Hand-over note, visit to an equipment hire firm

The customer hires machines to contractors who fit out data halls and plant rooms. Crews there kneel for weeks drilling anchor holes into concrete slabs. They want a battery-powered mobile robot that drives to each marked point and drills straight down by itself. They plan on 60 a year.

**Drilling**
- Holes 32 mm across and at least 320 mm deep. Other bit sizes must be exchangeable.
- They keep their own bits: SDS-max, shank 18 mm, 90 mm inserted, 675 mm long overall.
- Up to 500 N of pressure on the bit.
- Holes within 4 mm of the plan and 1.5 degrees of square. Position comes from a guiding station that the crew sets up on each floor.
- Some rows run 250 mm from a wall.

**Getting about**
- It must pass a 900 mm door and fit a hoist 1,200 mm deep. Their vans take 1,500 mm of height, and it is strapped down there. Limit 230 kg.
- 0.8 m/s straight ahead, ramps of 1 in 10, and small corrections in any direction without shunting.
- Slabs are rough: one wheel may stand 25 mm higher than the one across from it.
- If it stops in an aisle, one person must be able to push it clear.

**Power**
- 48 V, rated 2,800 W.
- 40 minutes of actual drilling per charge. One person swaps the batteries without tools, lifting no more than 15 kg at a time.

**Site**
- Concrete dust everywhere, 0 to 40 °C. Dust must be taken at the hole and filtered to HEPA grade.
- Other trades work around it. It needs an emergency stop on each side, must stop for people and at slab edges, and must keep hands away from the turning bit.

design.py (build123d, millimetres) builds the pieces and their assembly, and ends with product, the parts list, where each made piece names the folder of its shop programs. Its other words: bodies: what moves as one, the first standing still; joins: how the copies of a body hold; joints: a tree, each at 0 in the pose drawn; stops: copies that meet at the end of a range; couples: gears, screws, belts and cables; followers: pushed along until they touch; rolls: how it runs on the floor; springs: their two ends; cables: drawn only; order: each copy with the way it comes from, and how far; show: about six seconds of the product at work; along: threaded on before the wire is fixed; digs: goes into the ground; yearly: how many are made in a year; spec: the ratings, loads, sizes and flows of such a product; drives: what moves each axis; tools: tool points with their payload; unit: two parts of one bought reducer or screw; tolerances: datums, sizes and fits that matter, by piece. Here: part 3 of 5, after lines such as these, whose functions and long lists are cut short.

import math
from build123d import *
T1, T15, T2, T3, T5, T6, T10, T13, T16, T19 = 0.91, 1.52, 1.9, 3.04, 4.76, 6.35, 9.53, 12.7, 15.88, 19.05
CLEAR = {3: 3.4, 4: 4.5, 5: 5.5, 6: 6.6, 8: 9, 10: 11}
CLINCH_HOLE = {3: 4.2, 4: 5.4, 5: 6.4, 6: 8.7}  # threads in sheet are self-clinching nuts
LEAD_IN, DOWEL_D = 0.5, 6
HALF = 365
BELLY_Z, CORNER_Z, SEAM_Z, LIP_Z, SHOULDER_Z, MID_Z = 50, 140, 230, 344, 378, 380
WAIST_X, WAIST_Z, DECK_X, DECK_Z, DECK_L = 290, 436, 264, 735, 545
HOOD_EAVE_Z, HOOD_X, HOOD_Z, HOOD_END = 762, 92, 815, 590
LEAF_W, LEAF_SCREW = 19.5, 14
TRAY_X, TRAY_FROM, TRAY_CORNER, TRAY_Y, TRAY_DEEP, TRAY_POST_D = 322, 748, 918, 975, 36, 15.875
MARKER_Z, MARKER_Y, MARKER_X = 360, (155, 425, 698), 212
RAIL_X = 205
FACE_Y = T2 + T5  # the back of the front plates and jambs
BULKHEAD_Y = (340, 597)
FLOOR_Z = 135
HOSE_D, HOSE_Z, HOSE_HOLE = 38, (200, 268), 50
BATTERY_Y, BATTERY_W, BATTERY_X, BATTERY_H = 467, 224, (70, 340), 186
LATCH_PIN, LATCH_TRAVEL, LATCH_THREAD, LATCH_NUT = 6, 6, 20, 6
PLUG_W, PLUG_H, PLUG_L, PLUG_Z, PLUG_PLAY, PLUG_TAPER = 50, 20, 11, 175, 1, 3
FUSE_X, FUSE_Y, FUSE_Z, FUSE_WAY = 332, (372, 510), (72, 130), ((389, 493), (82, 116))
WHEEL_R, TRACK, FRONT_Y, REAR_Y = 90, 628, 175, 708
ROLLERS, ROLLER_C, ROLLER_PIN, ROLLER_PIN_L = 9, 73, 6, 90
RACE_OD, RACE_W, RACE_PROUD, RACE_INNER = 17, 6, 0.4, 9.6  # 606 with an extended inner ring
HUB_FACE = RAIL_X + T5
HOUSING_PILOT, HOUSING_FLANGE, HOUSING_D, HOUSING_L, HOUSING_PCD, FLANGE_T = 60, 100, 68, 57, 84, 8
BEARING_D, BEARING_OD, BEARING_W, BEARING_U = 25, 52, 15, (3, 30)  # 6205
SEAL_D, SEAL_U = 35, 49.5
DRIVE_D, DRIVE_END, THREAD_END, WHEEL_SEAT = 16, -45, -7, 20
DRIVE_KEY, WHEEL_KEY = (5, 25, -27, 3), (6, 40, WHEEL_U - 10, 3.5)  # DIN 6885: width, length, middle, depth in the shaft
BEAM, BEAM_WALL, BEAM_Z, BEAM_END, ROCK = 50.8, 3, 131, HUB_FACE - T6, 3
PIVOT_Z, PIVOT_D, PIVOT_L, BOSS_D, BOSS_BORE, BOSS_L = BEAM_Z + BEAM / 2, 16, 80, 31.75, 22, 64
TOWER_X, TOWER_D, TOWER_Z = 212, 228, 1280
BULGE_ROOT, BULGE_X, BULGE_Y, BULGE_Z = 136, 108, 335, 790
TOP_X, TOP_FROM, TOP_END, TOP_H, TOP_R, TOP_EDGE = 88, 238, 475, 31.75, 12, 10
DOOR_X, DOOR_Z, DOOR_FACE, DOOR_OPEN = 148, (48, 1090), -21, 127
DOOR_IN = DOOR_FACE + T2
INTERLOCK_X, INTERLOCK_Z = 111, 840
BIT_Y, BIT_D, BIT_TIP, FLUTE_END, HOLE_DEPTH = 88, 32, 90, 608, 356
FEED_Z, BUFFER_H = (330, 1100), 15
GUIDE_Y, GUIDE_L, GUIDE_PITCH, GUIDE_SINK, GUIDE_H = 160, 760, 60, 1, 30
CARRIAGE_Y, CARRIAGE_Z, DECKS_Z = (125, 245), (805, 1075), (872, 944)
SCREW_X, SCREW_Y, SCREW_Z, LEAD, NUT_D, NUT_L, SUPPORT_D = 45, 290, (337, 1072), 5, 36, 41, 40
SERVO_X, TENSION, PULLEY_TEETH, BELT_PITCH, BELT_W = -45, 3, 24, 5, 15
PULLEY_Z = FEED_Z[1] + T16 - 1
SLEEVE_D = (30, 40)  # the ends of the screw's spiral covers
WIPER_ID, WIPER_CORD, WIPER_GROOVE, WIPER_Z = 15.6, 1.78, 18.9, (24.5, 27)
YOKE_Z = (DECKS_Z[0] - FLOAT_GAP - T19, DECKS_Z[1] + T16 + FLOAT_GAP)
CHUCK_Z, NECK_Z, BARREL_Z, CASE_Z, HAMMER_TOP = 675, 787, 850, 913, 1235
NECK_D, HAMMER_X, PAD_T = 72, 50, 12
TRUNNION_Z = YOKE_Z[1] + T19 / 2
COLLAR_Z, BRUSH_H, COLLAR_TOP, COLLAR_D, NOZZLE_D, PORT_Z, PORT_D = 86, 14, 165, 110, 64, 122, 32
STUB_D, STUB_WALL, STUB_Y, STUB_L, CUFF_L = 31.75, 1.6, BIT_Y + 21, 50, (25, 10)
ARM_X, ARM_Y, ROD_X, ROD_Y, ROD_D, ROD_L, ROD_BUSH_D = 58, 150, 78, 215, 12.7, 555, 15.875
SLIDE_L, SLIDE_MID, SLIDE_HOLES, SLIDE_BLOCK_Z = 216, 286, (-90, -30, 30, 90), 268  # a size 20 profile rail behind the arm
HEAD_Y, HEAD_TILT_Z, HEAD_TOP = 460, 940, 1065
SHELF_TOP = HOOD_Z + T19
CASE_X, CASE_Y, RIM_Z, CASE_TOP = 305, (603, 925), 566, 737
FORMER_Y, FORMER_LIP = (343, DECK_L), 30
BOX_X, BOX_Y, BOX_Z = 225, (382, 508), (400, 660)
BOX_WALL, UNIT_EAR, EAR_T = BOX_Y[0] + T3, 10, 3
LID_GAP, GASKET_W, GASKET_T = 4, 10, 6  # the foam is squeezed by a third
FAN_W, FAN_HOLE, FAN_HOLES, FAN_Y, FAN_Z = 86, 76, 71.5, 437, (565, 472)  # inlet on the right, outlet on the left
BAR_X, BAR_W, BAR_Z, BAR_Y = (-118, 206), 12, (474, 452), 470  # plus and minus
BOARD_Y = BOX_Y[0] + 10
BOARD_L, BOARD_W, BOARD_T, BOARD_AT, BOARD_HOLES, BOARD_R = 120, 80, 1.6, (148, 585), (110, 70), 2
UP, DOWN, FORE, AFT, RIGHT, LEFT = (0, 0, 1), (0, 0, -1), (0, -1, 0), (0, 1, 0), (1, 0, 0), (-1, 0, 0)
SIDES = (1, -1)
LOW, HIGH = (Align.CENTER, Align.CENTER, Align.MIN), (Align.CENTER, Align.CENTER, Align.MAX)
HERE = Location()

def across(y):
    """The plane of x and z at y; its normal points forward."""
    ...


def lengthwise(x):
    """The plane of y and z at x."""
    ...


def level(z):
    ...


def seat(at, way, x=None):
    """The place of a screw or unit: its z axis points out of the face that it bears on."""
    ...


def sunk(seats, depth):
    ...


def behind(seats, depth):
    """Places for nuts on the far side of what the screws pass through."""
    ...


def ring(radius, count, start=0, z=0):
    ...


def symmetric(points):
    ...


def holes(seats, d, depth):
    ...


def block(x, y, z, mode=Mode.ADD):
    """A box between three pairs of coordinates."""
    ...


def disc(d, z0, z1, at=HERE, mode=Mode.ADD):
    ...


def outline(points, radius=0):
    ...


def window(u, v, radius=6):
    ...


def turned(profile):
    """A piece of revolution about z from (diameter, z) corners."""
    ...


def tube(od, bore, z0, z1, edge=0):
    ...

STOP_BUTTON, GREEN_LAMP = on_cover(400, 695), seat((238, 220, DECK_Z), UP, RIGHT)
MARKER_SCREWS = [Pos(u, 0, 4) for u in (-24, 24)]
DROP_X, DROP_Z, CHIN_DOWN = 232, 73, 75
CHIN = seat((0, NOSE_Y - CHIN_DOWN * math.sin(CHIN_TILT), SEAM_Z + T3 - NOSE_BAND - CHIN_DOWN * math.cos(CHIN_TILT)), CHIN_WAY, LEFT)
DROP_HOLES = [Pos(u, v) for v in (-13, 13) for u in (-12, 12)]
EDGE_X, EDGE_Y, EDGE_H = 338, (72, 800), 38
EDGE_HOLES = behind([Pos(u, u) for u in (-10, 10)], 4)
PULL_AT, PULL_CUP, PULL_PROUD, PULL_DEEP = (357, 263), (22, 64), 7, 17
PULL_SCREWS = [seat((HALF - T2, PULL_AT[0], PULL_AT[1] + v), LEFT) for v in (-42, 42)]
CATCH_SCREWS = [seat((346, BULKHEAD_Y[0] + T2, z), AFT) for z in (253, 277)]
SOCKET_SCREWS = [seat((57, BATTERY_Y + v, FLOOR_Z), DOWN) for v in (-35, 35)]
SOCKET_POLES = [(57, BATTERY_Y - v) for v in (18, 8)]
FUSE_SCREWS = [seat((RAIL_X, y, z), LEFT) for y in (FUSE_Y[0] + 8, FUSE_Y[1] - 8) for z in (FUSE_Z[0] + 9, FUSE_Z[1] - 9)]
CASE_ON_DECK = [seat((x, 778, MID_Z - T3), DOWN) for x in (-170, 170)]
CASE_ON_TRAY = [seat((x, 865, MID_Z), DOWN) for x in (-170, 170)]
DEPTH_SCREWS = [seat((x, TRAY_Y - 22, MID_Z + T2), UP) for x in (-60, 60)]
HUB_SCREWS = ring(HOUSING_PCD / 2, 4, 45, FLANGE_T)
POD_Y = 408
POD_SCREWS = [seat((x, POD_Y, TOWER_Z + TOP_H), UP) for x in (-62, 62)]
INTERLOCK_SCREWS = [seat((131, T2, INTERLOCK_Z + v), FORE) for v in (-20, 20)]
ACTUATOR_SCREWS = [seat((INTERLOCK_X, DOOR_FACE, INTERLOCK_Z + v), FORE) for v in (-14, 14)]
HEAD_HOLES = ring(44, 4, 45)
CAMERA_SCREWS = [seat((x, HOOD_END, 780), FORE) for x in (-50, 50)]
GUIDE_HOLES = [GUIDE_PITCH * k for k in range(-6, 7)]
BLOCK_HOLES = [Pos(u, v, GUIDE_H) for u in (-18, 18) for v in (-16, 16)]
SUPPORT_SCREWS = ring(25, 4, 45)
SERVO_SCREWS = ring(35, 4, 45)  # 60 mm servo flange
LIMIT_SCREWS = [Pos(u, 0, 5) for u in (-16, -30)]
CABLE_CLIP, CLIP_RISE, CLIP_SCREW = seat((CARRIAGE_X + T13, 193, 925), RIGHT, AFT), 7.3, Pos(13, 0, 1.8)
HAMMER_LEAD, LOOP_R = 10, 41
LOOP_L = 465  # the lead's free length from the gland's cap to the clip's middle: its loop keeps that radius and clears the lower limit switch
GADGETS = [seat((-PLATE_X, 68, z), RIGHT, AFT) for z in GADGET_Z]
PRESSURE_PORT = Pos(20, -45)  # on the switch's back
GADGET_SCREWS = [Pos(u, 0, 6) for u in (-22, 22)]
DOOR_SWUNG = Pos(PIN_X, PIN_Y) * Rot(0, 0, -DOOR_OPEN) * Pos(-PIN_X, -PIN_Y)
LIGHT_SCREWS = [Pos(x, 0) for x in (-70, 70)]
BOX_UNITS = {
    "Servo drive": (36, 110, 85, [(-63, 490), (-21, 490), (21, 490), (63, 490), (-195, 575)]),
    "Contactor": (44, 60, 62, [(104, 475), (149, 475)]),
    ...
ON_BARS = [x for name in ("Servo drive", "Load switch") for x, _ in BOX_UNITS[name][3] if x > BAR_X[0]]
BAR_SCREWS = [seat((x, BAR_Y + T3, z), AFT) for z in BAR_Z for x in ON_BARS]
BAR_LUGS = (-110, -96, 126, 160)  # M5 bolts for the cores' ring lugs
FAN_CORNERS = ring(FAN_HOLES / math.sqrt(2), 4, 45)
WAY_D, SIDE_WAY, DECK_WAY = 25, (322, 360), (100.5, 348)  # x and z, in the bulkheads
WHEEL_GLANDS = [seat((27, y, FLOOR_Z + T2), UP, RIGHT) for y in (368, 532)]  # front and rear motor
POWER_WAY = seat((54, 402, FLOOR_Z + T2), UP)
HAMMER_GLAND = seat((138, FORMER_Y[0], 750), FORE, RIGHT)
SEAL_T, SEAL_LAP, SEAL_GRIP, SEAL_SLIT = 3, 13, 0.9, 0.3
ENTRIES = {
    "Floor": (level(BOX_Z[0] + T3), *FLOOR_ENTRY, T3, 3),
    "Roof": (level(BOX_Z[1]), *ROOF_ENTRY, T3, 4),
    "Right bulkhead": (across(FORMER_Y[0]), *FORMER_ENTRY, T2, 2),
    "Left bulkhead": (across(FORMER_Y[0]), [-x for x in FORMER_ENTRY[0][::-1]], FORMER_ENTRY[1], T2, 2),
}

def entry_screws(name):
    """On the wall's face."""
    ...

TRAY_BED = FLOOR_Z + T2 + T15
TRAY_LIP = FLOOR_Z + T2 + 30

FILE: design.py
def make_bus_bar():
    """The plus bar; the minus bar is the same."""
    with BuildPart() as bar:
        with BuildSketch(across(BAR_Y + T3)):
            add(window(BAR_X, (BAR_Z[0] - BAR_W / 2, BAR_Z[0] + BAR_W / 2), 2))
        extrude(amount=T3)
        holes(BAR_SCREWS[: len(ON_BARS)], CLEAR[4], T3)
        holes([seat((x, BAR_Y + T3, BAR_Z[0]), AFT) for x in BAR_LUGS], CLEAR[5], T3)
    return bar.part


def entry_outline(u, v):
    return window((u[0] - SEAL_LAP, u[1] + SEAL_LAP), (v[0] - SEAL_LAP, v[1] + SEAL_LAP), 4)


def entry_seal(name):
    """A rubber comb over a cable window. Plugs go through the open window; then each cable is laid through a slit into its hole, a tenth under size, and the frame is screwed down."""
    plane, u, v, *_ = ENTRIES[name]
    with BuildPart() as seal:
        with BuildSketch(plane):
            add(entry_outline(u, v))
            for d, at in crossings(plane, u, v):
                with Locations(at):
                    Circle(SEAL_GRIP * d / 2, mode=Mode.SUBTRACT)
                    Rectangle(SEAL_SLIT, v[1] - v[0], align=(Align.CENTER, Align.MIN if at[1] > sum(v) / 2 else Align.MAX), mode=Mode.SUBTRACT)
        extrude(amount=SEAL_T)
        holes(sunk(entry_screws(name), -SEAL_T), CLEAR[4], SEAL_T)
    return seal.part


def entry_frame(name):
    plane, u, v, *_ = ENTRIES[name]
    with BuildPart() as frame:
        with BuildSketch(plane.offset(SEAL_T)):
            add(entry_outline(u, v))
            add(window(u, v), mode=Mode.SUBTRACT)
        extrude(amount=T3)
        holes(sunk(entry_screws(name), -SEAL_T - T3), CLEAR[4], T3)
    return frame.part


def make_floor_frame():
    return entry_frame("Floor")


def make_roof_frame():
    return entry_frame("Roof")


def make_bulkhead_frame():
    return entry_frame("Right bulkhead")


def make_floor_seal():
    return entry_seal("Floor")


def make_roof_seal():
    return entry_seal("Roof")


def make_right_bulkhead_seal():
    return entry_seal("Right bulkhead")


def make_left_bulkhead_seal():
    return entry_seal("Left bulkhead")


def make_io_board():
    with BuildPart() as board:
        with BuildSketch():
            RectangleRounded(BOARD_L, BOARD_W, BOARD_R)
            with GridLocations(*BOARD_HOLES, 2, 2):
                Circle(1.6, mode=Mode.SUBTRACT)
        extrude(amount=BOARD_T)
    return board.part


# ======================================================================== Standard parts
def hexagon(across_flats, z0, z1):
    with BuildPart() as prism:
        with BuildSketch(level(z0)):
            RegularPolygon(across_flats / 2, 6, major_radius=False)
        extrude(amount=z1 - z0)
    return prism.part


def shank(d, length):
    tip = min(0.12 * d, 0.6)
    return [(0, -length), (d - 2 * tip, -length), (d, tip - length), (d, 0)]


def make_cap_screw(d, length):  # ISO 4762
    head, key = {3: (5.5, 2.5), 4: (7, 3), 5: (8.5, 4), 6: (10, 5), 8: (13, 6), 10: (16, 8)}[d]
    with BuildPart() as screw:
        add(turned([*shank(d, length), (head, 0), (head, 0.9 * d), (0.9 * head, d), (0, d)]))
        add(hexagon(key, 0.45 * d, d), mode=Mode.SUBTRACT)
    return screw.part


def make_button_screw(d, length):  # ISO 7380
    head, key = {3: (5.7, 2), 4: (7.6, 2.5), 5: (9.5, 3), 6: (10.5, 4), 8: (14, 5)}[d]
    high = 0.55 * d
    with BuildPart() as screw:
        add(turned([*shank(d, length), (head, 0), (head, 0.15 * high), (0.9 * head, 0.4 * high), (0.4 * head, high), (0, high)]))
        add(hexagon(key, 0.4 * high, high), mode=Mode.SUBTRACT)
    return screw.part


SHOULDER_SCREW = {6: (5, 9.5, 10, 4.5, 3), 8: (6, 11, 13, 5.5, 4), 16: (12, 18, 24, 11, 8)}  # ISO 7379: thread, its length, head, its height, key


def make_shoulder_screw(d, length):
    thread, long, head, high, key = SHOULDER_SCREW[d]
    with BuildPart() as screw:
        add(turned([*[(w, z - length) for w, z in shank(thread, long)], (d - 0.02, -length), (d - 0.02, 0), (head, 0), (head, high), (0, high)]))
        add(hexagon(key, 0.4 * high, high), mode=Mode.SUBTRACT)
    return screw.part


def make_lock_nut(d):  # ISO 7040
    flats, body, high = {5: (8, 4.7, 6.2), 8: (13, 6.8, 9.2), 12: (18, 10.8, 14.4)}[d]
    with BuildPart() as nut:
        add(hexagon(flats, 0, body))
        add(turned([(0, body), (0.94 * flats, body), (0.8 * flats, high), (0, high)]))
        Cylinder(d / 2, high, align=LOW, mode=Mode.SUBTRACT)
    return nut.part


def make_clinch_nut(d):
    body, high = {4: (7.9, 2), 5: (8.7, 2), 6: (11, 4)}[d]
    return turned([(d, -0.9), (CLINCH_HOLE[d], -0.9), (CLINCH_HOLE[d], 0), (body, 0), (body, high), (d, high)])


def make_thin_nut(d, flats, high):
    with BuildPart() as nut:
        add(hexagon(flats, 0, high))
        disc(d, 0, high, mode=Mode.SUBTRACT)
    return nut.part


def make_grommet(hole):
    bore, flange = hole - 6, hole + 6
    return turned([(bore, 2), (flange - 2, 2), (flange, 0), (hole, 0), (hole, -T2), (flange - 2, -T2), (hole - 1, -T2 - 2), (bore, -T2 - 2)])


GLAND = {25: (8, 30, 30, 8), 20: (8, 25, 27, 10)}  # thread's length, spanner, height, the cable that it is shut on


def make_gland(d):
    long, flats, high, bore = GLAND[d]
    with BuildPart() as gland:
        add(turned([(0, -long), (d, -long), (d, 0), (flats, 0), (flats, 1), (d, 1), (d, high - 6), (flats - 0.5, high - 6), (flats - 2, high - 2), (flats - 6, high), (0, high)]))
        add([hexagon(flats, 1, 0.24 * high), hexagon(flats, 0.4 * high, high - 5)])
        disc(bore, -long, high, mode=Mode.SUBTRACT)
    return gland.part


def make_cable_clip():
    with BuildPart() as clip:
        disc(16.2, -7.2, 7.2, seat((0, 0, CLIP_RISE), AFT))
        block((0, 19), (-6, 6), (0, CLIP_SCREW.position.Z))
        disc(10, -8, 8, seat((0, 0, CLIP_RISE), AFT), Mode.SUBTRACT)
        split(bisect_by=Plane.XY)
        holes([CLIP_SCREW], 5.3, 2)
    return clip.part


def make_hose_cuff():
    bore, grip, end = STUB_D - 1, CUFF_L[0], sum(CUFF_L)  # stretched 3% on the stub
    return turned([(bore, 0), (40, 0), (40, grip - 4), (44, grip), (44, end), (HOSE_D, end), (HOSE_D, grip), (bore, grip)])


def make_lid_gasket():
    with BuildPart() as tape:
        with BuildSketch(across(BOX_Y[1] + LID_GAP)):
            for inset, mode in ((0.5, Mode.ADD), (0.5 + GASKET_W, Mode.SUBTRACT)):
                add(window((inset - BOX_X, BOX_X - inset), (BOX_Z[0] + inset, BOX_Z[1] - inset), 0), mode=mode)
        extrude(amount=GASKET_T)
    return tape.part


def make_latch_body():
    with BuildPart() as body:
        add(turned([*shank(12, LATCH_THREAD), (0, 0)]))
        add(hexagon(14, 0, 7))
        disc(LATCH_PIN + 0.06, -LATCH_THREAD, 7, mode=Mode.SUBTRACT)
    return body.part


def make_latch_pin():
    return turned([*shank(LATCH_PIN, LATCH_THREAD + LATCH_TRAVEL), (LATCH_PIN, 7.3), (15.5, 7.3), (16, 14), (23.5, 20.5), (25, 23), (23, 26), (14, 30), (0, 31.3)])


def make_washer(bore, od, t):
    return tube(od, bore, 0, t)


def make_dowel(d, length):  # ISO 2338
    return tube(d, 0, 0, length, 0.1 * d)


def make_roller_inner_ring():
    return tube(RACE_INNER, ROLLER_PIN, -RACE_PROUD, RACE_W + RACE_PROUD, 0.2)


def make_roller_outer_ring():
    return tube(RACE_OD, RACE_INNER + 0.4, 0, RACE_W, 0.3)


def make_float_wiper():
    with BuildPart() as wiper:
        Torus((WIPER_ID + WIPER_CORD) / 2, WIPER_CORD / 2)
    return wiper.part


def make_oil_felt():
    return tube(26, 16, 0, DECKS_Z[1] - DECKS_Z[0] - T16)


def make_standoff():
    return tube(CLINCH_HOLE[3], 3, 0, BOARD_Y - BOX_Y[0])


def make_inner_ring():
    return tube(33.6, BEARING_D, 0, BEARING_W)


def make_outer_ring():
    return tube(BEARING_OD, 34.2, 0, BEARING_W, 0.3)


def make_rod_bush():
    tight, bore = ROD_BUSH_D + 0.05, ROD_D + 0.15  # its flange stops on the deck
    return turned([(bore + 1, -T16), (tight - 1, -T16), (tight, LEAD_IN - T16), (tight, 0), (19.05, 0), (19.05, 1.6), (bore + 1, 1.6), (bore, 1.6 - LEAD_IN), (bore, LEAD_IN - T16)])


def make_key(width, length):  # DIN 6885 A
    with BuildPart() as key:
        with BuildSketch():
            SlotOverall(length, width)
        extrude(amount=width)
    return key.part


def make_bearing_nut():
    with BuildPart() as nut:
        add(turned([(25, 0), (32, 0), (38, -2), (38, -7), (25, -7)]))
        with PolarLocations(19, 4):
            Box(4, 5, 14, mode=Mode.SUBTRACT)
    return nut.part


def make_circlip():
    with BuildPart() as clip:
        add(tube(55, 46.5, 0, 2))
        block((20, 30), (-5, 5), (0, 2), Mode.SUBTRACT)
    return clip.part


def make_shaft_seal():
    return turned([(BEARING_OD, 0), (BEARING_OD, 7), (SEAL_D + 2, 7), (SEAL_D, 4), (SEAL_D, 2), (SEAL_D + 5, 1), (SEAL_D + 5, 5), (BEARING_OD - 3, 5), (BEARING_OD - 3, 0)])


def make_pivot_bush():
    return turned([(PIVOT_D + 0.03, 3), (28, 3), (28, 0), (BOSS_BORE + 0.04, 0), (BOSS_BORE + 0.04, -13), (PIVOT_D + 0.03, -13)])


def make_eye_bolt():
    with BuildPart() as bolt:
        add(turned([*shank(8, 16), (20, 0), (20, 3), (14, 6), (0, 6)]))
        with Locations(Pos(0, 0, 18) * Rot(90, 0, 0)):
            Torus(14, 3.9)
    return bolt.part


def make_rubber_mount(d, high, thread, stud, nut):
    """Its lower plate on z = 0. stud: the length that stands out below; nut: the depth of a tapped hole above, or below if there is no stud."""
    with BuildPart() as mount:
        disc(d, 0, high)
        if stud:
            disc(thread, -stud, 0)
        if nut:
            holes([Pos(0, 0, high) if stud else Rot(180, 0, 0)], thread, nut)
    return mount.part


# ======================================================================== Bought drives
GEAR_X, GEAR_DEEP = 38, 72


def make_gearmotor_case():
    """Mounting face on z = 0, the motor along +x."""
    motor = seat((0, 0, -GEAR_X), RIGHT)
    with BuildPart() as case:
        with BuildSketch():
            RectangleRounded(2 * GEAR_X, 2 * GEAR_X, 4)
        extrude(amount=-GEAR_DEEP)
        disc(58, GEAR_X, 90, motor)  # planetary stages
        with BuildSketch(lengthwise(90)):  # servo, brake and encoder
            with Locations((0, -GEAR_X)):
                RectangleRounded(60, 60, 8)
        extrude(amount=110)
        block((172, 196), (-12, 12), (-GEAR_X - 46, -GEAR_X - 30))  # hybrid socket
        holes([HERE], HOUSING_PILOT + 0.04, 4)
        holes([HERE], 30.2, 52)
        holes(sunk(HUB_SCREWS, FLANGE_T), 6, 15)
    return case.part


def make_gearmotor_output():
    with BuildPart() as sleeve:
        add(tube(30, DRIVE_D, -51.8, -4.2))
        block((0, DRIVE_D / 2 + 2.3), (-DRIVE_KEY[0] / 2, DRIVE_KEY[0] / 2), (-52, -3), Mode.SUBTRACT)
    return sleeve.part


def make_feed_servo():
    with BuildPart() as servo:
        with BuildSketch():
            RectangleRounded(60, 60, 2)
        extrude(amount=-12)
        with BuildSketch(level(-12)):
            RectangleRounded(60, 60, 10)
        extrude(amount=-113)
        disc(50, 0, 3)
        block((-44, -30), (-12, 12), (-122, -92))
        holes([Pos(0, 0, 3)], 14.1, 40)
        holes(SERVO_SCREWS, 5, 12)
    return servo.part


SCREW_KEY_Z, SERVO_KEY_Z = PULLEY_Z + 11, FEED_Z[1] + 18


def make_servo_shaft():
    with BuildPart() as shaft:
        disc(13.99, -36.9, 30)
        add(make_key(5, 20).moved(seat((4, 0, SERVO_KEY_Z - FEED_Z[1]), RIGHT, UP)), mode=Mode.SUBTRACT)
    return shaft.part


def make_ball_screw():
    low, high = SCREW_Z
    with BuildPart() as screw:
        add(turned([(0, low - 13), (15, low - 13), (15, low), (18, low), (20, low + 1), (20, high - 1), (18, high), (15, high), (15, PULLEY_Z - 0.5), (11.99, PULLEY_Z - 0.5),
                    (11.99, PULLEY_Z + 26), (0, PULLEY_Z + 26)]))
        add(make_key(4, 20).moved(seat((3.5, 0, SCREW_KEY_Z), RIGHT, UP)), mode=Mode.SUBTRACT)
    return screw.part


def make_ball_nut():
    with BuildPart() as nut:
        disc(58, -10, 0)
        block((-29, 29), (-22, 22), (-10, 0), Mode.INTERSECT)
        add(turned([(0, 0), (NUT_D, 0), (NUT_D, NUT_L - 1), (NUT_D - 2, NUT_L), (0, NUT_L)]))
        disc(20.4, -10, NUT_L, mode=Mode.SUBTRACT)
        holes(ring(23.5, 8)[:2] + ring(23.5, 8)[3:6] + ring(23.5, 8)[7:], CLEAR[6], 10)
    return nut.part


SLEEVE_Z = ((SCREW_Z[0], DECKS_Z[0] - 10), (DECKS_Z[0] + NUT_L, SCREW_Z[1]))


def make_screw_cover(end):
    """A spiral of spring strip that telescopes between the nut, at its small end, and a support."""
    (z0, z1), (low, high) = SLEEVE_Z[end], SLEEVE_D[:: 2 * end - 1]
    return turned([(low - 2, 0), (low, 0), (high, z1 - z0), (high - (2, 7)[end], z1 - z0)])


def make_screw_support(flange, body):
    """A flanged bearing unit: its pilot enters the plate above z = 0."""
    with BuildPart() as unit:
        disc(63, -flange, 0)
        block((-26, 26), (-26, 26), (-flange, 0), Mode.INTERSECT)
        add(turned([(0, -body), (SUPPORT_D - 0.02, -body), (SUPPORT_D - 0.02, 7), (SUPPORT_D - 2, 8), (0, 8)]))
        disc(26.1, -body, 8, mode=Mode.SUBTRACT)
        disc(32.1, -body + 2, 0, mode=Mode.SUBTRACT)
        holes(SUPPORT_SCREWS, CLEAR[5], flange)
    return unit.part


def make_support_rings(body, nut):
    """The inner rings with their balls, and the locknut of the fixed end."""
    return turned([(15, -body), (19, -body), (19, 2.05 - body), (32, 2.05 - body), (32, -0.05), (19, -0.05), (19, 1), (25, 1), (25, nut), (15, nut)])


PULLEY_R = PULLEY_TEETH * BELT_PITCH / (2 * math.pi)


def make_pulley(bore, key):  # HTD 5M
    with BuildPart() as pulley:
        disc(27, 0, 8)
        disc(42, 8, 9.5)
        disc(42, 26.5, 28)
        with BuildSketch(level(9.5)):
            Circle(PULLEY_R - 0.575)
            with PolarLocations(PULLEY_R - 0.575, PULLEY_TEETH, 180 / PULLEY_TEETH):
                add(outline([(0.3, 1.7), (-1.4, 1.55), (-2.16, 0.6), (-2.16, -0.6), (-1.4, -1.55), (0.3, -1.7)]), mode=Mode.SUBTRACT)
        extrude(amount=17)
        disc(bore, 0, 28, mode=Mode.SUBTRACT)
        block((0, bore / 2 + key / 2 - 0.2), (-key / 2, key / 2), (0, 28), Mode.SUBTRACT)
        holes([seat((0, 13.5, 4), AFT)], 5, 13.5)
    return pulley.part


def make_set_screw():
    with BuildPart() as screw:
        disc(5, -6, 0)
        add(hexagon(2.5, -3, 0), mode=Mode.SUBTRACT)
    return screw.part


def make_belt():
    span, wrap = SCREW_X - SERVO_X, math.pi * PULLEY_R

    def spot(s, h):
        lap, s = divmod(s, span + wrap)
        turn = max(s - span, 0) / PULLEY_R
        x, y = min(s, span) - span / 2 + (PULLEY_R + h) * math.sin(turn), (PULLEY_R + h) * math.cos(turn)
        return (-x, -y) if lap else (x, y)

    tooth = [(-1.55, -0.55), (-1.3, -1.7), (-0.5, -2.5), (0.5, -2.5), (1.3, -1.7), (1.55, -0.55)]
    teeth = round(2 * (span + wrap) / BELT_PITCH)
    with BuildPart() as belt:
        with BuildSketch():
            SlotCenterToCenter(span, 2 * PULLEY_R + 2.4)
            Polygon(*[spot((k + 0.5) * BELT_PITCH + u, h) for k in range(teeth) for u, h in tooth], align=None, mode=Mode.SUBTRACT)
        extrude(amount=BELT_W / 2, both=True)
    return belt.part


def guide_section(length, play):
    w, waist, h = 10 + play, 7.3 + play, 17.5
    with BuildPart() as bar:
        with BuildSketch(Plane.YZ):
            Polygon(*symmetric([(w, -play), (w, 7.9), (waist, 10.2), (waist, 11.9), (w, 14), (w, 16.6 + play), (w - 0.9, h + play)]), align=None)
        extrude(amount=length / 2, both=True)
    return bar.part


def make_guide_rail():
    with BuildPart() as rail:
        add(guide_section(GUIDE_L, 0))
        holes([Pos(x, 0, 17.5) for x in GUIDE_HOLES], 6, 17.5)
        holes([Pos(x, 0, 17.5) for x in GUIDE_HOLES], 9.5, 8.5)
    return rail.part


def make_collar_rail():
    with BuildPart() as rail:
        add(guide_section(SLIDE_L, 0))
        holes(behind([Pos(x, 0) for x in SLIDE_HOLES], 0), 6, 10)
    return rail.part


def make_guide_block():
    with BuildPart() as runner:
        block((-25.25, 25.25), (-22, 22), (4.6, GUIDE_H))
        block((-38.75, 38.75), (-21.3, 21.3), (4.6, GUIDE_H - 1.3))  # end caps and wipers
        add(guide_section(78, 0.05), mode=Mode.SUBTRACT)
        holes(BLOCK_HOLES, 5, 8)
    return runner.part


# ======================================================================== Rotary hammer and bit: about the spindle
def make_hammer():
    rows = [(CASE_Z - 8, 80, 80, 38), (CASE_Z + 14, 2 * HAMMER_X, 98, 24)]
    with BuildPart() as hammer:
        add(turned([(0, NECK_Z), (NECK_D - 4, NECK_Z), (NECK_D, NECK_Z + 2), (NECK_D, YOKE_Z[0] - 5), (NECK_D + 5, YOKE_Z[0] - 4), (NECK_D + 5, YOKE_Z[0]), (NECK_D, YOKE_Z[0]),
                    (NECK_D, YOKE_Z[0] + T19), (78, YOKE_Z[0] + T19), (78, BARREL_Z + 6), (82, BARREL_Z + 8), (82, CASE_Z), (0, CASE_Z)]))
        for z, wide, deep, r in rows:
            with BuildSketch(level(z)):
                RectangleRounded(wide, deep, r)
        loft()
        with BuildSketch(level(rows[1][0])):  # gear case
            RectangleRounded(*rows[1][1:])
        extrude(amount=1125 - rows[1][0])
        with BuildSketch(lengthwise(0)):  # motor housing
            add(outline([(30, 950), (150, 965), (162, 980), (162, 1085), (150, 1100), (30, 1115)], 8))
        extrude(amount=45, both=True)
        with BuildSketch(across(-40)):  # vent panel
            add(outline([(-19, 936), (19, 936), (19, 996), (-19, 996)], 12))
        extrude(amount=10.5)
        with BuildSketch(across(-47)):
            with Locations(*[(0, 948 + 9.5 * k) for k in range(5)]):
                SlotOverall(26, 4)
        extrude(amount=5, mode=Mode.SUBTRACT)
        holes([seat((0, -49, 1075), FORE)], 40, 4)
        holes([seat((side * HAMMER_X, 0, TRUNNION_Z), (side, 0, 0)) for side in SIDES], 8, 18)  # the side handle's threads
        holes([Pos(0, 0, NECK_Z) * Rot(180, 0, 0)], 40.1, 40)
    return hammer.part


def make_hammer_handle():
    with BuildPart() as handle:
        with BuildSketch(lengthwise(0)):
            add(outline([(-35, 1125), (49, 1125), (49, 1112.65), (140, 1101.3), (150, 1215), (125, HAMMER_TOP), (-15, HAMMER_TOP), (-35, 1205)]))
            add(outline([(0, 1150), (112, 1140), (116, 1198), (0, 1198)], 14), mode=Mode.SUBTRACT)
        extrude(amount=20, both=True)
    return handle.part


def make_hammer_dial():
    with BuildPart() as dial:
        disc(39.8, 0, 6)
        block((-4, 4), (-18, 18), (6, 12))
    return dial.part


SHANK_D, SHANK_IN = 18, 90  # SDS-max


def make_hammer_chuck():
    ribs = [p for k in range(4) for p in ((76, 742 + 11 * k), (76, 749 + 11 * k), (72, 750 + 11 * k), (72, 752 + 11 * k))]
    with BuildPart() as chuck:
        add(turned([(SHANK_D + 0.1, CHUCK_Z), (44, CHUCK_Z), (60, CHUCK_Z + 9), (62, CHUCK_Z + 16), (59, CHUCK_Z + 17), (59, CHUCK_Z + 22), (64, CHUCK_Z + 23), (66, 732), *ribs,
                    (72, NECK_Z - 0.1), (40, NECK_Z - 0.1), (40, NECK_Z + 39.9), (0, NECK_Z + 39.9), (0, CHUCK_Z + SHANK_IN), (SHANK_D + 0.1, CHUCK_Z + SHANK_IN)]))
        with Locations(*ring(9, 3, 90, CHUCK_Z + 55)):  # drive keys
            Box(4, 3.8, 60)
        with Locations(*ring(11, 2, 0, CHUCK_Z + 30)):  # locking balls
            Sphere(2.7)
    return chuck.part


def make_bit():
    lead, top, start = 56, CHUCK_Z + SHANK_IN, BIT_TIP + 14
    with BuildSketch(level(start)) as flutes:
        Circle(BIT_D / 2 - 0.4)
        with PolarLocations(BIT_D / 2 + 1.5, 4):
            Circle(8.2, mode=Mode.SUBTRACT)
    with BuildPart() as bit:
        add(turned([(0, BIT_TIP), (BIT_D, BIT_TIP + 7), (BIT_D, start), (0, start)]))
        add(Solid.extrude_linear_with_rotation(flutes.sketch.face(), (0, 0, start), (0, 0, FLUTE_END - start), 360 * (FLUTE_END - start) / lead))
        add(turned([(0, FLUTE_END), (BIT_D - 0.4, FLUTE_END), (24, FLUTE_END + 8), (24, CHUCK_Z - 12), (SHANK_D, CHUCK_Z - 4), (SHANK_D, top - 1), (SHANK_D - 2, top), (0, top)]))
        with Locations(*ring(9, 3, 90, top - 35)):
            Box(4.2, 4, 70, mode=Mode.SUBTRACT)
        with Locations(*ring(11, 2, 0, CHUCK_Z + 32)):  # it hangs on the locking balls
            Cylinder(2.75, 16, align=HIGH, mode=Mode.SUBTRACT)
    return bit.part


def make_brush_ring():
    with BuildPart() as brush:
        add(turned([(50, BRUSH_H), (NOZZLE_D, BRUSH_H), (NOZZLE_D, BRUSH_H - 4), (NOZZLE_D - 4, 0), (54, 0), (50, BRUSH_H - 4)]))
    return brush.part


# ======================================================================== Dust extractor
CASE_LOW, HEAD_LOW = MID_Z + T2, 505
RIB_X, LATCH_X = (218, 305), 262
TAPPING = seat((-105, 680, CASE_LOW), DOWN)  # a push-in fitting on the inlet, for the pressure switch


def make_extractor_tank():
    with BuildPart() as tank:
        with BuildSketch(level(RIM_Z)):
            add(window((-CASE_X, CASE_X), CASE_Y, 38))
        extrude(amount=CASE_TOP - RIM_Z)
        chamfer(tank.edges().group_by(Axis.Z)[-1], 16)
        for x in (side * x for side in SIDES for x in RIB_X):  # ribs beside the latches
            with BuildSketch(lengthwise(x - math.copysign(9, x) - 9)):
                Polygon((CASE_Y[1] - 45, RIM_Z), (CASE_Y[1] + 22, RIM_Z), (CASE_Y[1] + 22, CASE_TOP - 28), (CASE_Y[1] - 10, CASE_TOP + 2), (CASE_Y[1] - 45, CASE_TOP + 2), align=None)
            extrude(amount=18)
        for y in (655, 815):  # ribs on the ends
            with BuildSketch(across(y + 6)):
                Polygon(*symmetric([(CASE_X + 5, RIM_Z), (CASE_X + 5, CASE_TOP - 16), (CASE_X - 13, CASE_TOP + 2)]), align=None)
            extrude(amount=12)
    return tank.part


def make_extractor_head():
    with BuildPart() as head:
        with BuildSketch(level(RIM_Z - 9)):
            add(window((-CASE_X - 28, CASE_X + 28), (CASE_Y[0] - 30, CASE_Y[1] + 22), 14))
        extrude(amount=9)
        for z, inset in ((HEAD_LOW, 14), (HEAD_LOW + 14, 0)):
            with BuildSketch(level(z)):
                add(window((inset - CASE_X - 8, CASE_X + 8 - inset), (CASE_Y[0] - 12 + inset, CASE_Y[1] + 8 - inset), 34 - inset))
        loft()
        with BuildSketch(level(HEAD_LOW + 14)):
            add(window((-CASE_X - 8, CASE_X + 8), (CASE_Y[0] - 12, CASE_Y[1] + 8), 34))
        extrude(amount=RIM_Z - 9 - HEAD_LOW - 14)
        for side in SIDES:
            for x in RIB_X:
                block((side * (x - 18), side * x), (CASE_Y[1] - 30, CASE_Y[1] + 22), (HEAD_LOW + 14, RIM_Z - 5))
            for y in (640, 760, 880):
                block((side * (CASE_X - 10), side * (CASE_X + 22)), (y - 5, y + 5), (HEAD_LOW + 18, RIM_Z - 5))
            block((side * (CASE_X - 10), side * (CASE_X + 22)), (635, 885), (HEAD_LOW + 14, HEAD_LOW + 20))  # grip rail
        with BuildSketch(level(CASE_LOW)):  # blower housing
            add(window((-232, 232), (640, 890), 45))
        extrude(amount=HEAD_LOW - CASE_LOW)
        with BuildSketch(lengthwise(-232)):
            with Locations(*[(715 + 22 * k, 445) for k in range(5)]):
                SlotOverall(30, 9, rotation=90)
        extrude(amount=4, mode=Mode.SUBTRACT)
        outlet = seat((190, 860, 430), AFT)
        disc(72, 0, 75, outlet)
        disc(52, 55, 75, outlet, Mode.SUBTRACT)
        holes(sunk(CASE_ON_DECK, T3 + T2) + sunk(CASE_ON_TRAY, T2), 6, 14)
        holes([seat((0, 700, CASE_LOW), DOWN)], HOSE_D + 1, 30)
        holes([TAPPING], 6.2, 12)
    return head.part


def make_extractor_door():
    with BuildPart() as door:
        with BuildSketch(across(890)):
            add(window((-78, 78), (392, 490), 6))
        extrude(amount=-10)
        for z in (416, 441, 466):
            block((-66, 66), (897, 901), (z - 3, z + 3), Mode.SUBTRACT)
    return door.part


def make_extractor_handle():
    with BuildPart() as handle:
        with BuildSketch(level(CASE_TOP)):
            add(window((-CASE_X + 22, CASE_X - 22), (672, 800), 10))
            add(window((-170, 170), (700, 772), 14), mode=Mode.SUBTRACT)
        extrude(amount=9)
    return handle.part


def make_extractor_latch():
    with BuildPart() as latch:
        with BuildSketch(lengthwise(-22)):
            Polygon((0, RIM_Z - 48), (10, RIM_Z - 48), (14, RIM_Z - 36), (7, RIM_Z - 30), (7, RIM_Z + 6), (0, RIM_Z + 18), (-22, RIM_Z + 18), (-22, RIM_Z), (0, RIM_Z), align=None)
        extrude(amount=44)
    return latch.part


# ======================================================================== Sensors, lamps and controls
YOKE_LOW, HEAD_X, SCOPE_X = SHELF_TOP + 16, 110, 24


def make_head_base():
    with BuildPart() as base:
        add(turned([(0, -12), (59.95, -12), (59.95, 0), (156, 0), (156, 5), (112, 5), (108, 15.8), (50, 15.8), (50, 45), (0, 45)]))
        holes(behind(HEAD_HOLES, 0), 5, 12)
    return base.part


def make_head_yoke():
    high, axis = HEAD_TOP - YOKE_LOW, HEAD_TILT_Z - YOKE_LOW
    with BuildPart() as yoke:
        with BuildSketch():
            add(outline(symmetric([(52, -HEAD_X + 4), (HEAD_X, -46), (HEAD_X, 46), (52, HEAD_X - 4)])))
        extrude(amount=high)
        with BuildSketch(Plane.XZ):
            Polygon(*symmetric([(85, 0), (HEAD_X, 22), (HEAD_X, 122), (52, high)]), align=None)
        extrude(amount=HEAD_X, both=True, mode=Mode.INTERSECT)
        with BuildSketch(Plane.YZ):
            Polygon(*symmetric([(80, 0), (HEAD_X, 30), (HEAD_X, 145), (50, high)]), align=None)
        extrude(amount=HEAD_X, both=True, mode=Mode.INTERSECT)
        block((-SCOPE_X - 0.5, SCOPE_X + 0.5), (-HEAD_X, HEAD_X), (32, high), Mode.SUBTRACT)
        block((-SCOPE_X - 0.5, SCOPE_X + 0.5), (40, HEAD_X), (0, 32), Mode.SUBTRACT)  # the range finder dips through here
        holes([Rot(180, 0, 0)], 50.1, 29.2)
        holes([seat((50, 0, axis), RIGHT)], 30.1, 100)
    return yoke.part


def make_head_scope():
    with BuildPart() as scope:
        disc(108, -SCOPE_X, SCOPE_X, Rot(0, 90, 0))
        disc(30, -49.9, 49.9, Rot(0, 90, 0))
        block((-SCOPE_X, SCOPE_X), (-50, 100), (-18, 50))
        block((-SCOPE_X + 2, SCOPE_X - 2), (78, 112), (-58, -18))  # range finder
        lens = seat((0, 0, 0), AFT)
        disc(34, 100, 142, lens)
        disc(26, 137, 142, lens, Mode.SUBTRACT)
    return scope.part


def make_top_sensor():
    with BuildPart() as pod:
        with BuildSketch(level(TOWER_Z)):
            add(window((-TOP_X, TOP_X), (BULGE_Y + 1, TOP_END), 12))
        extrude(amount=-38)
        add(turned([(0, 0), (82, 0), (82, TOP_H + 12), (74, TOP_H + 17), (0, TOP_H + 17)]).moved(Pos(0, POD_Y, TOWER_Z)))
        holes(sunk(POD_SCREWS, TOP_H), 5, 12)
        holes([seat((x, TOP_END, TOWER_Z - 19), AFT) for x in (-35, 35)], 18, 3)
    return pod.part


def make_scanner():
    with BuildPart() as scanner:
        block((-40, 40), (-36, 36), (0, 40))
        add(turned([(0, 40), (58, 40), (68, 72), (68, 78), (56, 84), (0, 84)]))
        holes([seat((x, 0, 0), DOWN) for x in (-28, 28)], 5, 10)
    return scanner.part


def make_depth_camera():
    with BuildPart() as camera:
        block((-82, 82), (TRAY_Y - 36, TRAY_Y - 5), (MID_Z - TRAY_DEEP + 1, MID_Z))
        block((-82, 82), (TRAY_Y - 5, TRAY_Y + 1), (MID_Z - TRAY_DEEP + 1, MID_Z - 15))
        holes(sunk(DEPTH_SCREWS, T2), 4, 10)
        holes([seat((x, TRAY_Y + 1, MID_Z - 25), AFT) for x in (-55, 0, 55)], 12, 2)
    return camera.part


def make_rear_camera():
    with BuildPart() as camera:
        with BuildSketch(across(HOOD_END + T2)):
            add(window((-76, 76), (748, 813), 5))
        extrude(amount=-26)
        holes(sunk(CAMERA_SCREWS, T2), 4, 10)
        block((-66, -46), (HOOD_END + 24, HOOD_END + 30), (758, 798), Mode.SUBTRACT)
    return camera.part


def make_drop_sensor():
    """Its face on z = 0, y up."""
    with BuildPart() as sensor:
        Box(38, 42, 30, align=HIGH)
        holes(DROP_HOLES, 5, 10)
        holes([seat((0, -21, -20), FORE)], 12, 1)
    return sensor.part


def make_edge_sensor():
    with BuildPart() as sensor:
        Box(32, 32, EDGE_H, align=HIGH)
        eye = seat((5, -5, 5 - EDGE_H), (0.3, -0.3, -1))
        disc(16, 0, 12, eye)
        disc(12, 11, 12, eye, Mode.SUBTRACT)
        holes(EDGE_HOLES, CLEAR[4], 4)
        holes(sunk(EDGE_HOLES, -EDGE_H), 8, EDGE_H)
    return sensor.part


def gadget(body_y, deep):
    """A housing on a 6 mm foot: x runs aft, y up and z into the bay."""
    block((-30, 30), (-8, 8), (0, 6))
    block((-33, 33), (8, body_y[1]), (0, deep))
    block((-33, 33), (body_y[0], -8), (0, deep))
    block((-14, 14), (-8, 8), (0, deep))
    holes(GADGET_SCREWS, CLEAR[4], 6)


def make_hole_camera():
    with BuildPart() as camera:
        gadget((-88, 22), 40)
        for x in (-18, 18):  # lens and lamp
            disc(26, 0, 14, seat((x, -62, 36), (0, -0.5, 1)))
    return camera.part


def make_pressure_switch():
    with BuildPart() as switch:
        gadget((-70, 62), 42)
        for y in (-34, 26):  # setting knobs
            add(turned([(0, 0), (32, 0), (32, 6), (22, 14), (0, 16)]).moved(seat((-33, y, 21), LEFT)))
        disc(10, -8, 0, PRESSURE_PORT)
    return switch.part


def make_bit_camera():
    with BuildPart() as camera:
        gadget((-100, 58), 38)
        disc(24, 38, 44, Pos(0, 32))
        block((-36, 36), (-104, -76), (0, 46))  # lamp bar
    return camera.part


def make_limit_switch():
    with BuildPart() as switch:
        block((-36, 11), (-9, 9), (0, 5))
        block((-11, 11), (-9, 9), (5, 27))
        holes(LIMIT_SCREWS, CLEAR[4], 5)
    return switch.part


def make_door_switch():
    with BuildPart() as switch:
        high = (INTERLOCK_Z - 30, INTERLOCK_Z + 30)
        block((INTERLOCK_X - 8, 139), (FACE_Y, FACE_Y + 16), high)
        block((INTERLOCK_X - 8, INTERLOCK_X + 8), (T2, FACE_Y), high)  # its head looks past the jamb
        holes(sunk(INTERLOCK_SCREWS, T5), 4, 10)
    return switch.part

def make_door_actuator():
    with BuildPart() as actuator:
        block((INTERLOCK_X - 8, INTERLOCK_X + 8), (DOOR_IN, DOOR_IN + 16), (INTERLOCK_Z - 22, INTERLOCK_Z + 22))
        holes(sunk(ACTUATOR_SCREWS, T2), 4, 10)
    return actuator.part


def make_door_magnet():
    with BuildPart() as magnet:
        block((-9, 9), (-25, 25), (-T2 - T3, DOOR_FACE - T2))
        holes([Pos(0, v, -T2 - T3) for v in (-16, 16)], 4, 10)
    return magnet.part


def make_work_light():
    with BuildPart() as light:
        with BuildSketch(level(-T2 - T3)):
            RectangleRounded(200, 60, 6)
        extrude(amount=-14)
        chamfer(light.edges().group_by(Axis.Z)[0], 3)
        holes(sunk(LIGHT_SCREWS, T2 + T3), 4, 10)
    return light.part


def make_marker_lamp():
    with BuildPart() as lamp:
        block((-31, 31), (-13, 13), (0, 4))
        with BuildSketch(Plane.YZ):
            Polygon((-13, 4), (13, 4), (13, 14), (6, 24), (-9, 24), (-13, 18), align=None)
        extrude(amount=31, both=True)
        holes(MARKER_SCREWS, CLEAR[4], 4)
        holes(sunk(MARKER_SCREWS, -20), 8, 20)
    return lamp.part


def make_stop_body():
    with BuildPart() as body:
        add(turned([(0, -14), (22, -14), (22, 0), (40, 0), (40, 14), (29.5, 16), (29.5, 34), (0, 34)]))
    return body.part


def make_stop_head():
    return turned([(0, 34), (24, 34), (24, 39), (40, 41), (40, 56), (33, 62), (0, 63)])


def make_stop_contacts():
    with BuildPart() as contacts:
        block((-19, 19), (-10, 10), (-47, -14))
    return contacts.part


def make_panel_nut():
    return tube(29, 22, -T2 - 6, -T2)


def make_green_lamp():
    return turned([(0, -42), (21, -42), (21, -27), (22, -27), (22, 0), (32, 0), (32, 18), (26, 26), (0, 28)])


def make_power_button():
    return turned([(0, -40), (21, -40), (21, -14), (22, -14), (22, 0), (32, 0), (32, 3), (29, 5), (24, 5), (24, 3), (0, 3)])


def make_hand_control():
    """The thumb switch beside the right handle, with the tablet's radio aerial: x runs aft, y up, z outward."""
    with BuildPart() as control:
        block((-12, 12), (-38, 46), (0, 4))
        block((-14, 14), (-20, 28), (4, 30))
        disc(32, -88, 10, seat((0, 10, 26), RIGHT))
        with Locations((10, 4, 40)):
            Sphere(24)
        add(turned([(0, 0), (34, 0), (34, 45), (18, 80), (18, 165), (0, 165)]).moved(seat((10, 4, 44), (0, -1, -0.03))))
        holes([Pos(0, v, 4) for v in (-30, 38)], CLEAR[4], 4)
    return control.part


def make_thumb_button():
    with BuildPart() as button:
        disc(20, -94, -88, seat((0, 10, 26), RIGHT))
    return button.part


def make_hatch_hinge(way):
    """One leaf about the pin: 1 the fixed one with the pin, -1 the one on the hatch."""
    with BuildPart() as leaf:
        block((-4.5, -1.5), (way * 5, way * LEAF_W), (-24, 24))
        for z in ((-24, -10.1), (10.1, 24)) if way > 0 else ((-10, 10),):
            disc(9, *z)
            block((-4.5, -1.5), (0, way * 5), z)
        if way > 0:
            disc(4, -24, 24)
        else:
            disc(4.1, -10, 10, mode=Mode.SUBTRACT)
        holes([seat((-1.5, way * LEAF_SCREW, v), RIGHT) for v in (-15, 15)], CLEAR[4], 3)
    return leaf.part


def make_hatch_pull():
    wide, high = PULL_CUP
    with BuildPart() as pull:
        with BuildSketch(lengthwise(HALF)):
            with Locations(PULL_AT):
                SlotOverall(100, wide + 4, rotation=90)
        extrude(amount=PULL_PROUD)
        with BuildSketch(lengthwise(HALF)):  # the cup, which takes the fingers
            with Locations(PULL_AT):
                RectangleRounded(wide, high, 4)
        extrude(amount=-PULL_DEEP)
        with BuildSketch(lengthwise(HALF + PULL_PROUD)):
            with Locations(PULL_AT):
                RectangleRounded(wide - 3, high - 3, 2.5)
        extrude(amount=1.5 - PULL_PROUD - PULL_DEEP, mode=Mode.SUBTRACT)
        block((HALF + PULL_PROUD - 2, HALF + PULL_PROUD), (PULL_AT[0] + wide / 2 - 4.5, PULL_AT[0] + wide / 2), (PULL_AT[1] - 27, PULL_AT[1] + 27))  # finger lip
        holes(sunk(PULL_SCREWS, T2), 4, 6)
    return pull.part


def make_door_pull():
    with BuildPart() as pull:
        with BuildSketch(Plane.XZ):
            add(outline([(-38, 0), (-38, 34), (38, 34), (38, 0), (27, 0), (27, 24), (-27, 24), (-27, 0)]))
        extrude(amount=6, both=True)
        fillet(pull.edges().filter_by(Axis.Y).group_by(Axis.Z)[-1], 10)
        holes(behind([Pos(u, 0) for u in (-32, 32)], 0), 4, 10)
    return pull.part


def make_hatch_catch():
    with BuildPart() as catch:
        block((335, HALF - T2), (BULKHEAD_Y[0] - 16, BULKHEAD_Y[0]), (243, 287))
        holes(sunk(CATCH_SCREWS, T2), 4, 10)
    return catch.part


def plug_shape(rows):
    """The socket's tongue or the pack's pocket, from rows of depth and growth on each side."""
    with BuildPart() as shape:
        for deep, grow in rows:
            with BuildSketch(lengthwise(BATTERY_X[0] + deep)):
                with Locations((BATTERY_Y, PLUG_Z)):
                    Rectangle(PLUG_W + 2 * grow, PLUG_H + 2 * grow)
        loft(ruled=True)
    return shape.part


def make_battery():
    with BuildPart() as pack:
        with BuildSketch(lengthwise(BATTERY_X[0])):
            add(window((BATTERY_Y - BATTERY_W / 2, BATTERY_Y + BATTERY_W / 2), (TRAY_BED, TRAY_BED + BATTERY_H), 6))
            for side in SIDES:  # grooves for the tray's lips
                add(window((BATTERY_Y + side * (BATTERY_W / 2 - 12), BATTERY_Y + side * BATTERY_W), (TRAY_LIP - T15 - 0.5, TRAY_LIP + 2), 0), mode=Mode.SUBTRACT)
                add(window((BATTERY_Y + side * (BATTERY_W / 2 - 2), BATTERY_Y + side * BATTERY_W), (TRAY_LIP - 5, TRAY_LIP), 0), mode=Mode.SUBTRACT)
        extrude(amount=BATTERY_X[1] - BATTERY_X[0])
        block((BATTERY_X[1], HALF - T2 - 2), (BATTERY_Y - 70, BATTERY_Y + 70), (255, 275))  # grip
        block((BATTERY_X[1], HALF - 10), (BATTERY_Y - 55, BATTERY_Y + 55), (255, 275), Mode.SUBTRACT)
        add(plug_shape([(0, PLUG_PLAY + 2), (2, PLUG_PLAY), (PLUG_L + 1, PLUG_PLAY)]), mode=Mode.SUBTRACT)
    return pack.part


def make_battery_socket():
    with BuildPart() as socket:
        block((45, BATTERY_X[0]), (BATTERY_Y - 45, BATTERY_Y + 45), (FLOOR_Z + T2, 200))
        add(plug_shape([(0, 0), (PLUG_L - 5, 0), (PLUG_L, -PLUG_TAPER)]))
        holes(sunk(SOCKET_SCREWS, T2), 5, 12)
    return socket.part


def make_main_fuse():
    """Under the right pack; the isolator's handle and the fuses' lid face the hatch."""
    with BuildPart() as unit:
        with BuildSketch(lengthwise(HUB_FACE)):
            add(window(FUSE_Y, FUSE_Z, 5))
        extrude(amount=FUSE_X - HUB_FACE)
        knob = seat((FUSE_X, FUSE_Y[0] + 32, sum(FUSE_Z) / 2), RIGHT, UP)
        disc(50, 0, 6, knob)
        with Locations(knob):
            Box(46, 12, 24, align=LOW)
        holes([knob * seat((12, 6, 15), AFT)], 7, 12)  # for a padlock
        block((FUSE_X, FUSE_X + 6), (FUSE_Y[0] + 66, FUSE_Y[1] - 6), (FUSE_Z[0] + 6, FUSE_Z[1] - 6))
        holes(sunk(FUSE_SCREWS, T5), 5, 10)
    return unit.part


def make_filter(deep):
    """A louvred filter housing on the box's wall."""
    with BuildPart() as housing:
        with BuildSketch():
            RectangleRounded(FAN_W, FAN_W, 4)
        extrude(amount=deep)
        holes([Pos(0, 0, deep - 8)], FAN_HOLE, deep - 8)
        with BuildSketch(level(deep)):
            with GridLocations(9, 0, 7, 1):
                SlotOverall(64, 6, rotation=90)
        extrude(amount=-8, mode=Mode.SUBTRACT)
        if deep > 30:  # the fan's motor and blades
            disc(34, 2, deep - 8)
            with PolarLocations(26, 5):
                with Locations((0, 0, 14)):
                    Box(20, 18, 1.5, rotation=(35, 0, 0))
        holes(behind(FAN_CORNERS, 0), 4, 10)
    return housing.part


def bar_terminals(name):
    """Where the bus bars are screwed to a unit, in its own coordinates."""
    places = BOX_UNITS[name][3]
    return [Pos(0, z - places[0][1], BAR_Y - BOX_WALL) for z in BAR_Z] if name in ("Servo drive", "Load switch") else []


def make_box_unit(name):
    """Its back on z = 0, with a mounting ear at each end and a terminal strip along the front."""
    wide, high, deep, _ = BOX_UNITS[name]
    with BuildPart() as unit:
        Box(wide, high, deep - 8, align=LOW)
        if terminals := bar_terminals(name):
            with Locations(*terminals):
                Box(16, BAR_W, 10, align=HIGH)
            holes(terminals, 4, 8)
        else:
            block((6 - wide / 2, wide / 2 - 6), (6 - high / 2, 22 - high / 2), (deep - 8, deep))
        for k in range(3):
            block((-wide / 2, wide / 2), (high / 2 - 12 - 7 * k, high / 2 - 9 - 7 * k), (deep - 14, deep), Mode.SUBTRACT)
        Box(UNIT_EAR, high + 2 * UNIT_EAR, EAR_T, align=LOW)
        holes([Pos(0, v * (high + UNIT_EAR) / 2, EAR_T) for v in SIDES], CLEAR[4], EAR_T)
    return unit.part


# ======================================================================== Cables
def cable(d, *corners, body="base", colour="black", bend=3.3):
    """A run through corners, each rounded to bend diameters: the points and headings at the ends of its straights."""
    corners = [Vector(*c) for c in corners]
    ways = [(b - a).normalized() for a, b in zip(corners, corners[1:])]
    through = [(corners[0], ways[0])]
    for corner, a, b in zip(corners[1:], ways, ways[1:]):
        back = bend * d * math.tan(math.radians(a.get_angle(b)) / 2)
        through += [(corner - a * back, a), (corner + b * back, b)]
    through.append((corners[-1], ways[-1]))
    return {"d": d, "finish": f"{colour} rubber", "through": [[body, [round(v, 2) for v in p], [round(v, 4) for v in w]] for p, w in through]}


def joined(*runs):
    """Runs on different bodies, with a free loop between them."""
    return {**runs[0], "through": [point for run in runs for point in run["through"]]}


def crossings(plane, u, v):
    """The diameter and place of each cable that passes a window."""
    for run in CABLES:
        points = [plane.to_local_coords(Vector(*p)) for _, p, _ in run["through"]]
        for a, b in zip(points, points[1:]):
            if a.Z * b.Z < 0:
                at = a + (b - a) * (a.Z / (a.Z - b.Z))
                if min(u) < at.X < max(u) and v[0] < at.Y < v[1]:
                    yield run["d"], (round(at.X, 2), round(at.Y, 2))


def front_of(unit):
    return BOX_WALL + BOX_UNITS[unit][2] - 8


def jumper(d, first, second, y, colour="black"):
    """From the front of one unit in the box to the front of another: (unit, x, z) of each."""
    (a, ax, az), (b, bx, bz) = first, second
    return cable(d, (ax, front_of(a), az), (ax, y, az), (bx, y, bz), (bx, front_of(b), bz), colour=colour)


PLUG_PITCH, PLUG_ROW, PLUGS, INLET = 15, 28, 6, 30
BEFORE_WALL, BEHIND_WALL = FORMER_Y[0] - 28, FORMER_Y[0] + 37


def plug_at(k, side):
    """On the I/O board, about its middle: the upper row serves the right side of the robot, the lower row the left."""
    return (PLUG_PITCH * (k - (PLUGS - 1) / 2), side * PLUG_ROW)


def from_board(d, k, x, z, *rest):
    """From a plug up through the box's roof, and through the dust bulkhead at x and z."""
    u, v = plug_at(k, math.copysign(1, x))
    own, low, lane, high = BOARD_AT[0] + u, BOARD_AT[1] + v, (434, 456)[x < 0], z + 45 * (x < 0)
    return cable(d, (own, BOARD_Y + BOARD_T, low), (own, lane, low), (own, lane, high), (x, BEHIND_WALL, z), (x, BEFORE_WALL, z), *rest)


def from_above(d, start, x, z, *rest, colour="black"):
    """From the top of a unit in the box, the same way."""
    return cable(d, (*start, 630), (*start, z), (x, BEHIND_WALL, z), (x, BEFORE_WALL, z), *rest, colour=colour)


def wheel_cable(side, drive_x, gland, motor_x, plug_y, body):
    lane_x, lane_y, _ = gland.position
    plug = (side * (motor_x - GEAR_X - 46), plug_y, WHEEL_R)
    down = [(side * drive_x, 456, 435), (side * drive_x, 456, 372), (side * lane_x, 456, 310), (side * lane_x, lane_y, 200), (side * lane_x, lane_y, WHEEL_R)]
    if body == "base":
        return cable(8, *down, (side * 70, plug_y, WHEEL_R), plug, colour="orange")
    return joined(cable(8, *down, (side * (lane_x + 30), lane_y, WHEEL_R), colour="orange"), cable(8, (plug[0] - side * 12, plug_y, WHEEL_R), plug, body=body))


def side_cables(side):
    """Green lamp, drop sensor, edge sensor, stop button, and the chain of marker lamps behind the shoulder."""
    s = lambda *points: [(side * x, y, z) for x, y, z in points]
    lane, z, half = SIDE_WAY[0], MARKER_Z, 1.6
    contacts = tuple((STOP_BUTTON * Pos(19, 0, -30)).position)
    return [
        from_board(4, 5, side * 212, 684, *s((238, 280, 660), (238, 220, 660), (238, 220, DECK_Z - 42))),
        from_board(4, 4, side * 198, 684, *s((250, 290, 600), (272, 40, 330), (272, 40, 130), (276, 25, 75), (DROP_X + 19, 25, 75))),
        from_above(4, (54 + 11 * side, 425), side * 222, 708, *s((246, 290, 640), (266, 150, 420), (EDGE_X, EDGE_Y[0], 320), (EDGE_X, EDGE_Y[0], SEAM_Z - T2))),
        from_board(3, 3, side * 184, 684, *s((238, 290, 590), (244, 70, 390), (MARKER_X - half, 42, z), (MARKER_X - half, 0, z))),
        cable(3, *s((MARKER_X + half, 0, z), (MARKER_X + half, 20, z), (lane, MARKER_Y[0] - half, z), (HALF, MARKER_Y[0] - half, z))),
        *[cable(3, *s((HALF, a + half, z), (lane, a + half, z), (lane, b - half, z), (HALF, b - half, z))) for a, b in zip(MARKER_Y, MARKER_Y[1:])],
        cable(5, (52 + 12 * side, 446, 630), (52 + 12 * side, 446, contacts[2]), (52 + 12 * side, 490, contacts[2]), *s((contacts[0], 490, contacts[2]), contacts)),
    ]


def hammer_cable():
    """From the load switch through a gland, in a hanging loop to the carriage's clip, and over a short free span to the hammer."""
    (x, _, z), (clip_x, clip_y, clip_z) = HAMMER_GLAND.position, (CABLE_CLIP * Pos(0, 0, CLIP_RISE)).position
    leg_y = clip_y + 2 * LOOP_R
    low = (z - LOOP_R + clip_z + 1.5 * math.pi * LOOP_R - LOOP_L) / 2 - LOOP_R  # the loop hangs free; its bottom moves half as far as the carriage
    return joined(cable(HAMMER_LEAD, (196, 420, 513), (196, 420, z), (x, 392, z), (x, FORMER_Y[0], z)),
                  cable(HAMMER_LEAD, (x, leg_y + LOOP_R + 10, z), (x, leg_y, z), (x, leg_y, low), (clip_x, clip_y, low), (clip_x, clip_y, low + LOOP_R + 10), bend=LOOP_R / HAMMER_LEAD),
                  cable(HAMMER_LEAD, (clip_x, clip_y, clip_z - 10), (clip_x, clip_y, 991), (clip_x - 12, clip_y, 1003), body="carriage"),
                  cable(HAMMER_LEAD, (48, clip_y, 1026), (45, clip_y, 1026), body="cradle"))


def on_door(*points):
    return [tuple((DOOR_SWUNG * Pos(*p)).position) for p in points]


CORE, POLES = 8, ("red", "black")  # single cores of 16 mm2
UNDER_Z, BAR_FRONT = 107, BAR_Y + T3
WAY_X, WAY_Y, _ = POWER_WAY.position
CHIN_PLUG = (CHIN * Pos(0, 0, -T3 - 15)).position
PORT = (GADGETS[1] * PRESSURE_PORT * Pos(0, 0, -8)).position
STUB_END = STUB_Y + STUB_L
CABLES = [
    # 48 V: packs, isolator and fuses, contactors, bus bars, feed drive, converter, extractor, hammer
    *[cable(CORE, (side * x, pole_y, FLOOR_Z + T2), (side * x, pole_y, UNDER_Z), (HUB_FACE, pole_y, UNDER_Z), colour=colour)
      for side in SIDES for (x, y), colour in zip(SOCKET_POLES, POLES) for pole_y in [BATTERY_Y + side * (y - BATTERY_Y)]],
    *[cable(CORE, (HUB_FACE, y, UNDER_Z), (WAY_X, y, UNDER_Z), (WAY_X, y, 332), *rest, colour=colour)
      for y, rest, colour in zip((WAY_Y - 4.5, WAY_Y + 4.5), ([(104, 425, 362), (104, 425, 445)], [(BAR_LUGS[2], BAR_Y + 1.5, 362), (BAR_LUGS[2], BAR_Y + 1.5, BAR_Z[1] - BAR_W / 2)]), POLES)],
    cable(CORE, (96, 415, 505), (96, 415, 533), (152, 415, 533), (152, 415, 505), colour="red"),
    cable(CORE, (BAR_LUGS[3], front_of("Contactor"), BAR_Z[0]), (BAR_LUGS[3], BAR_Y, BAR_Z[0]), colour="red"),
    *[cable(6, (x, BAR_FRONT, z), (x, y, z), (-195, y, z + 85), (-195, BAR_Y, z + 85), colour=colour) for x, y, z, colour in zip(BAR_LUGS, (494, 501), BAR_Z, POLES)],
    cable(7, (HUB_FACE, WAY_Y + 16, 90), (10, WAY_Y + 16, 90), (-WAY_X, WAY_Y, 90), (-WAY_X, WAY_Y, 338), (-152, 425, 362), (-152, 425, 435)),
    cable(9, (177, 430, 443), (177, 430, 435), (168, 430, 416), (168, 430, 348), (105, 540, 348), (105, 680, 348), (105, 680, CASE_LOW)),
    hammer_cable(),
    # Motors, each with its brake and encoder in one cable
    *[wheel_cable(side, 21, WHEEL_GLANDS[0], RAIL_X, FRONT_Y + 184, "base") for side in SIDES],
    *[wheel_cable(side, 63, WHEEL_GLANDS[1], BEAM_END, REAR_Y - 184, "axle") for side in SIDES],
    from_above(8, (-195, 415), -134, 707, (-116, 258, 707), (-116, 258, 993), (SERVO_X - 44, 285, 993), colour="orange"),
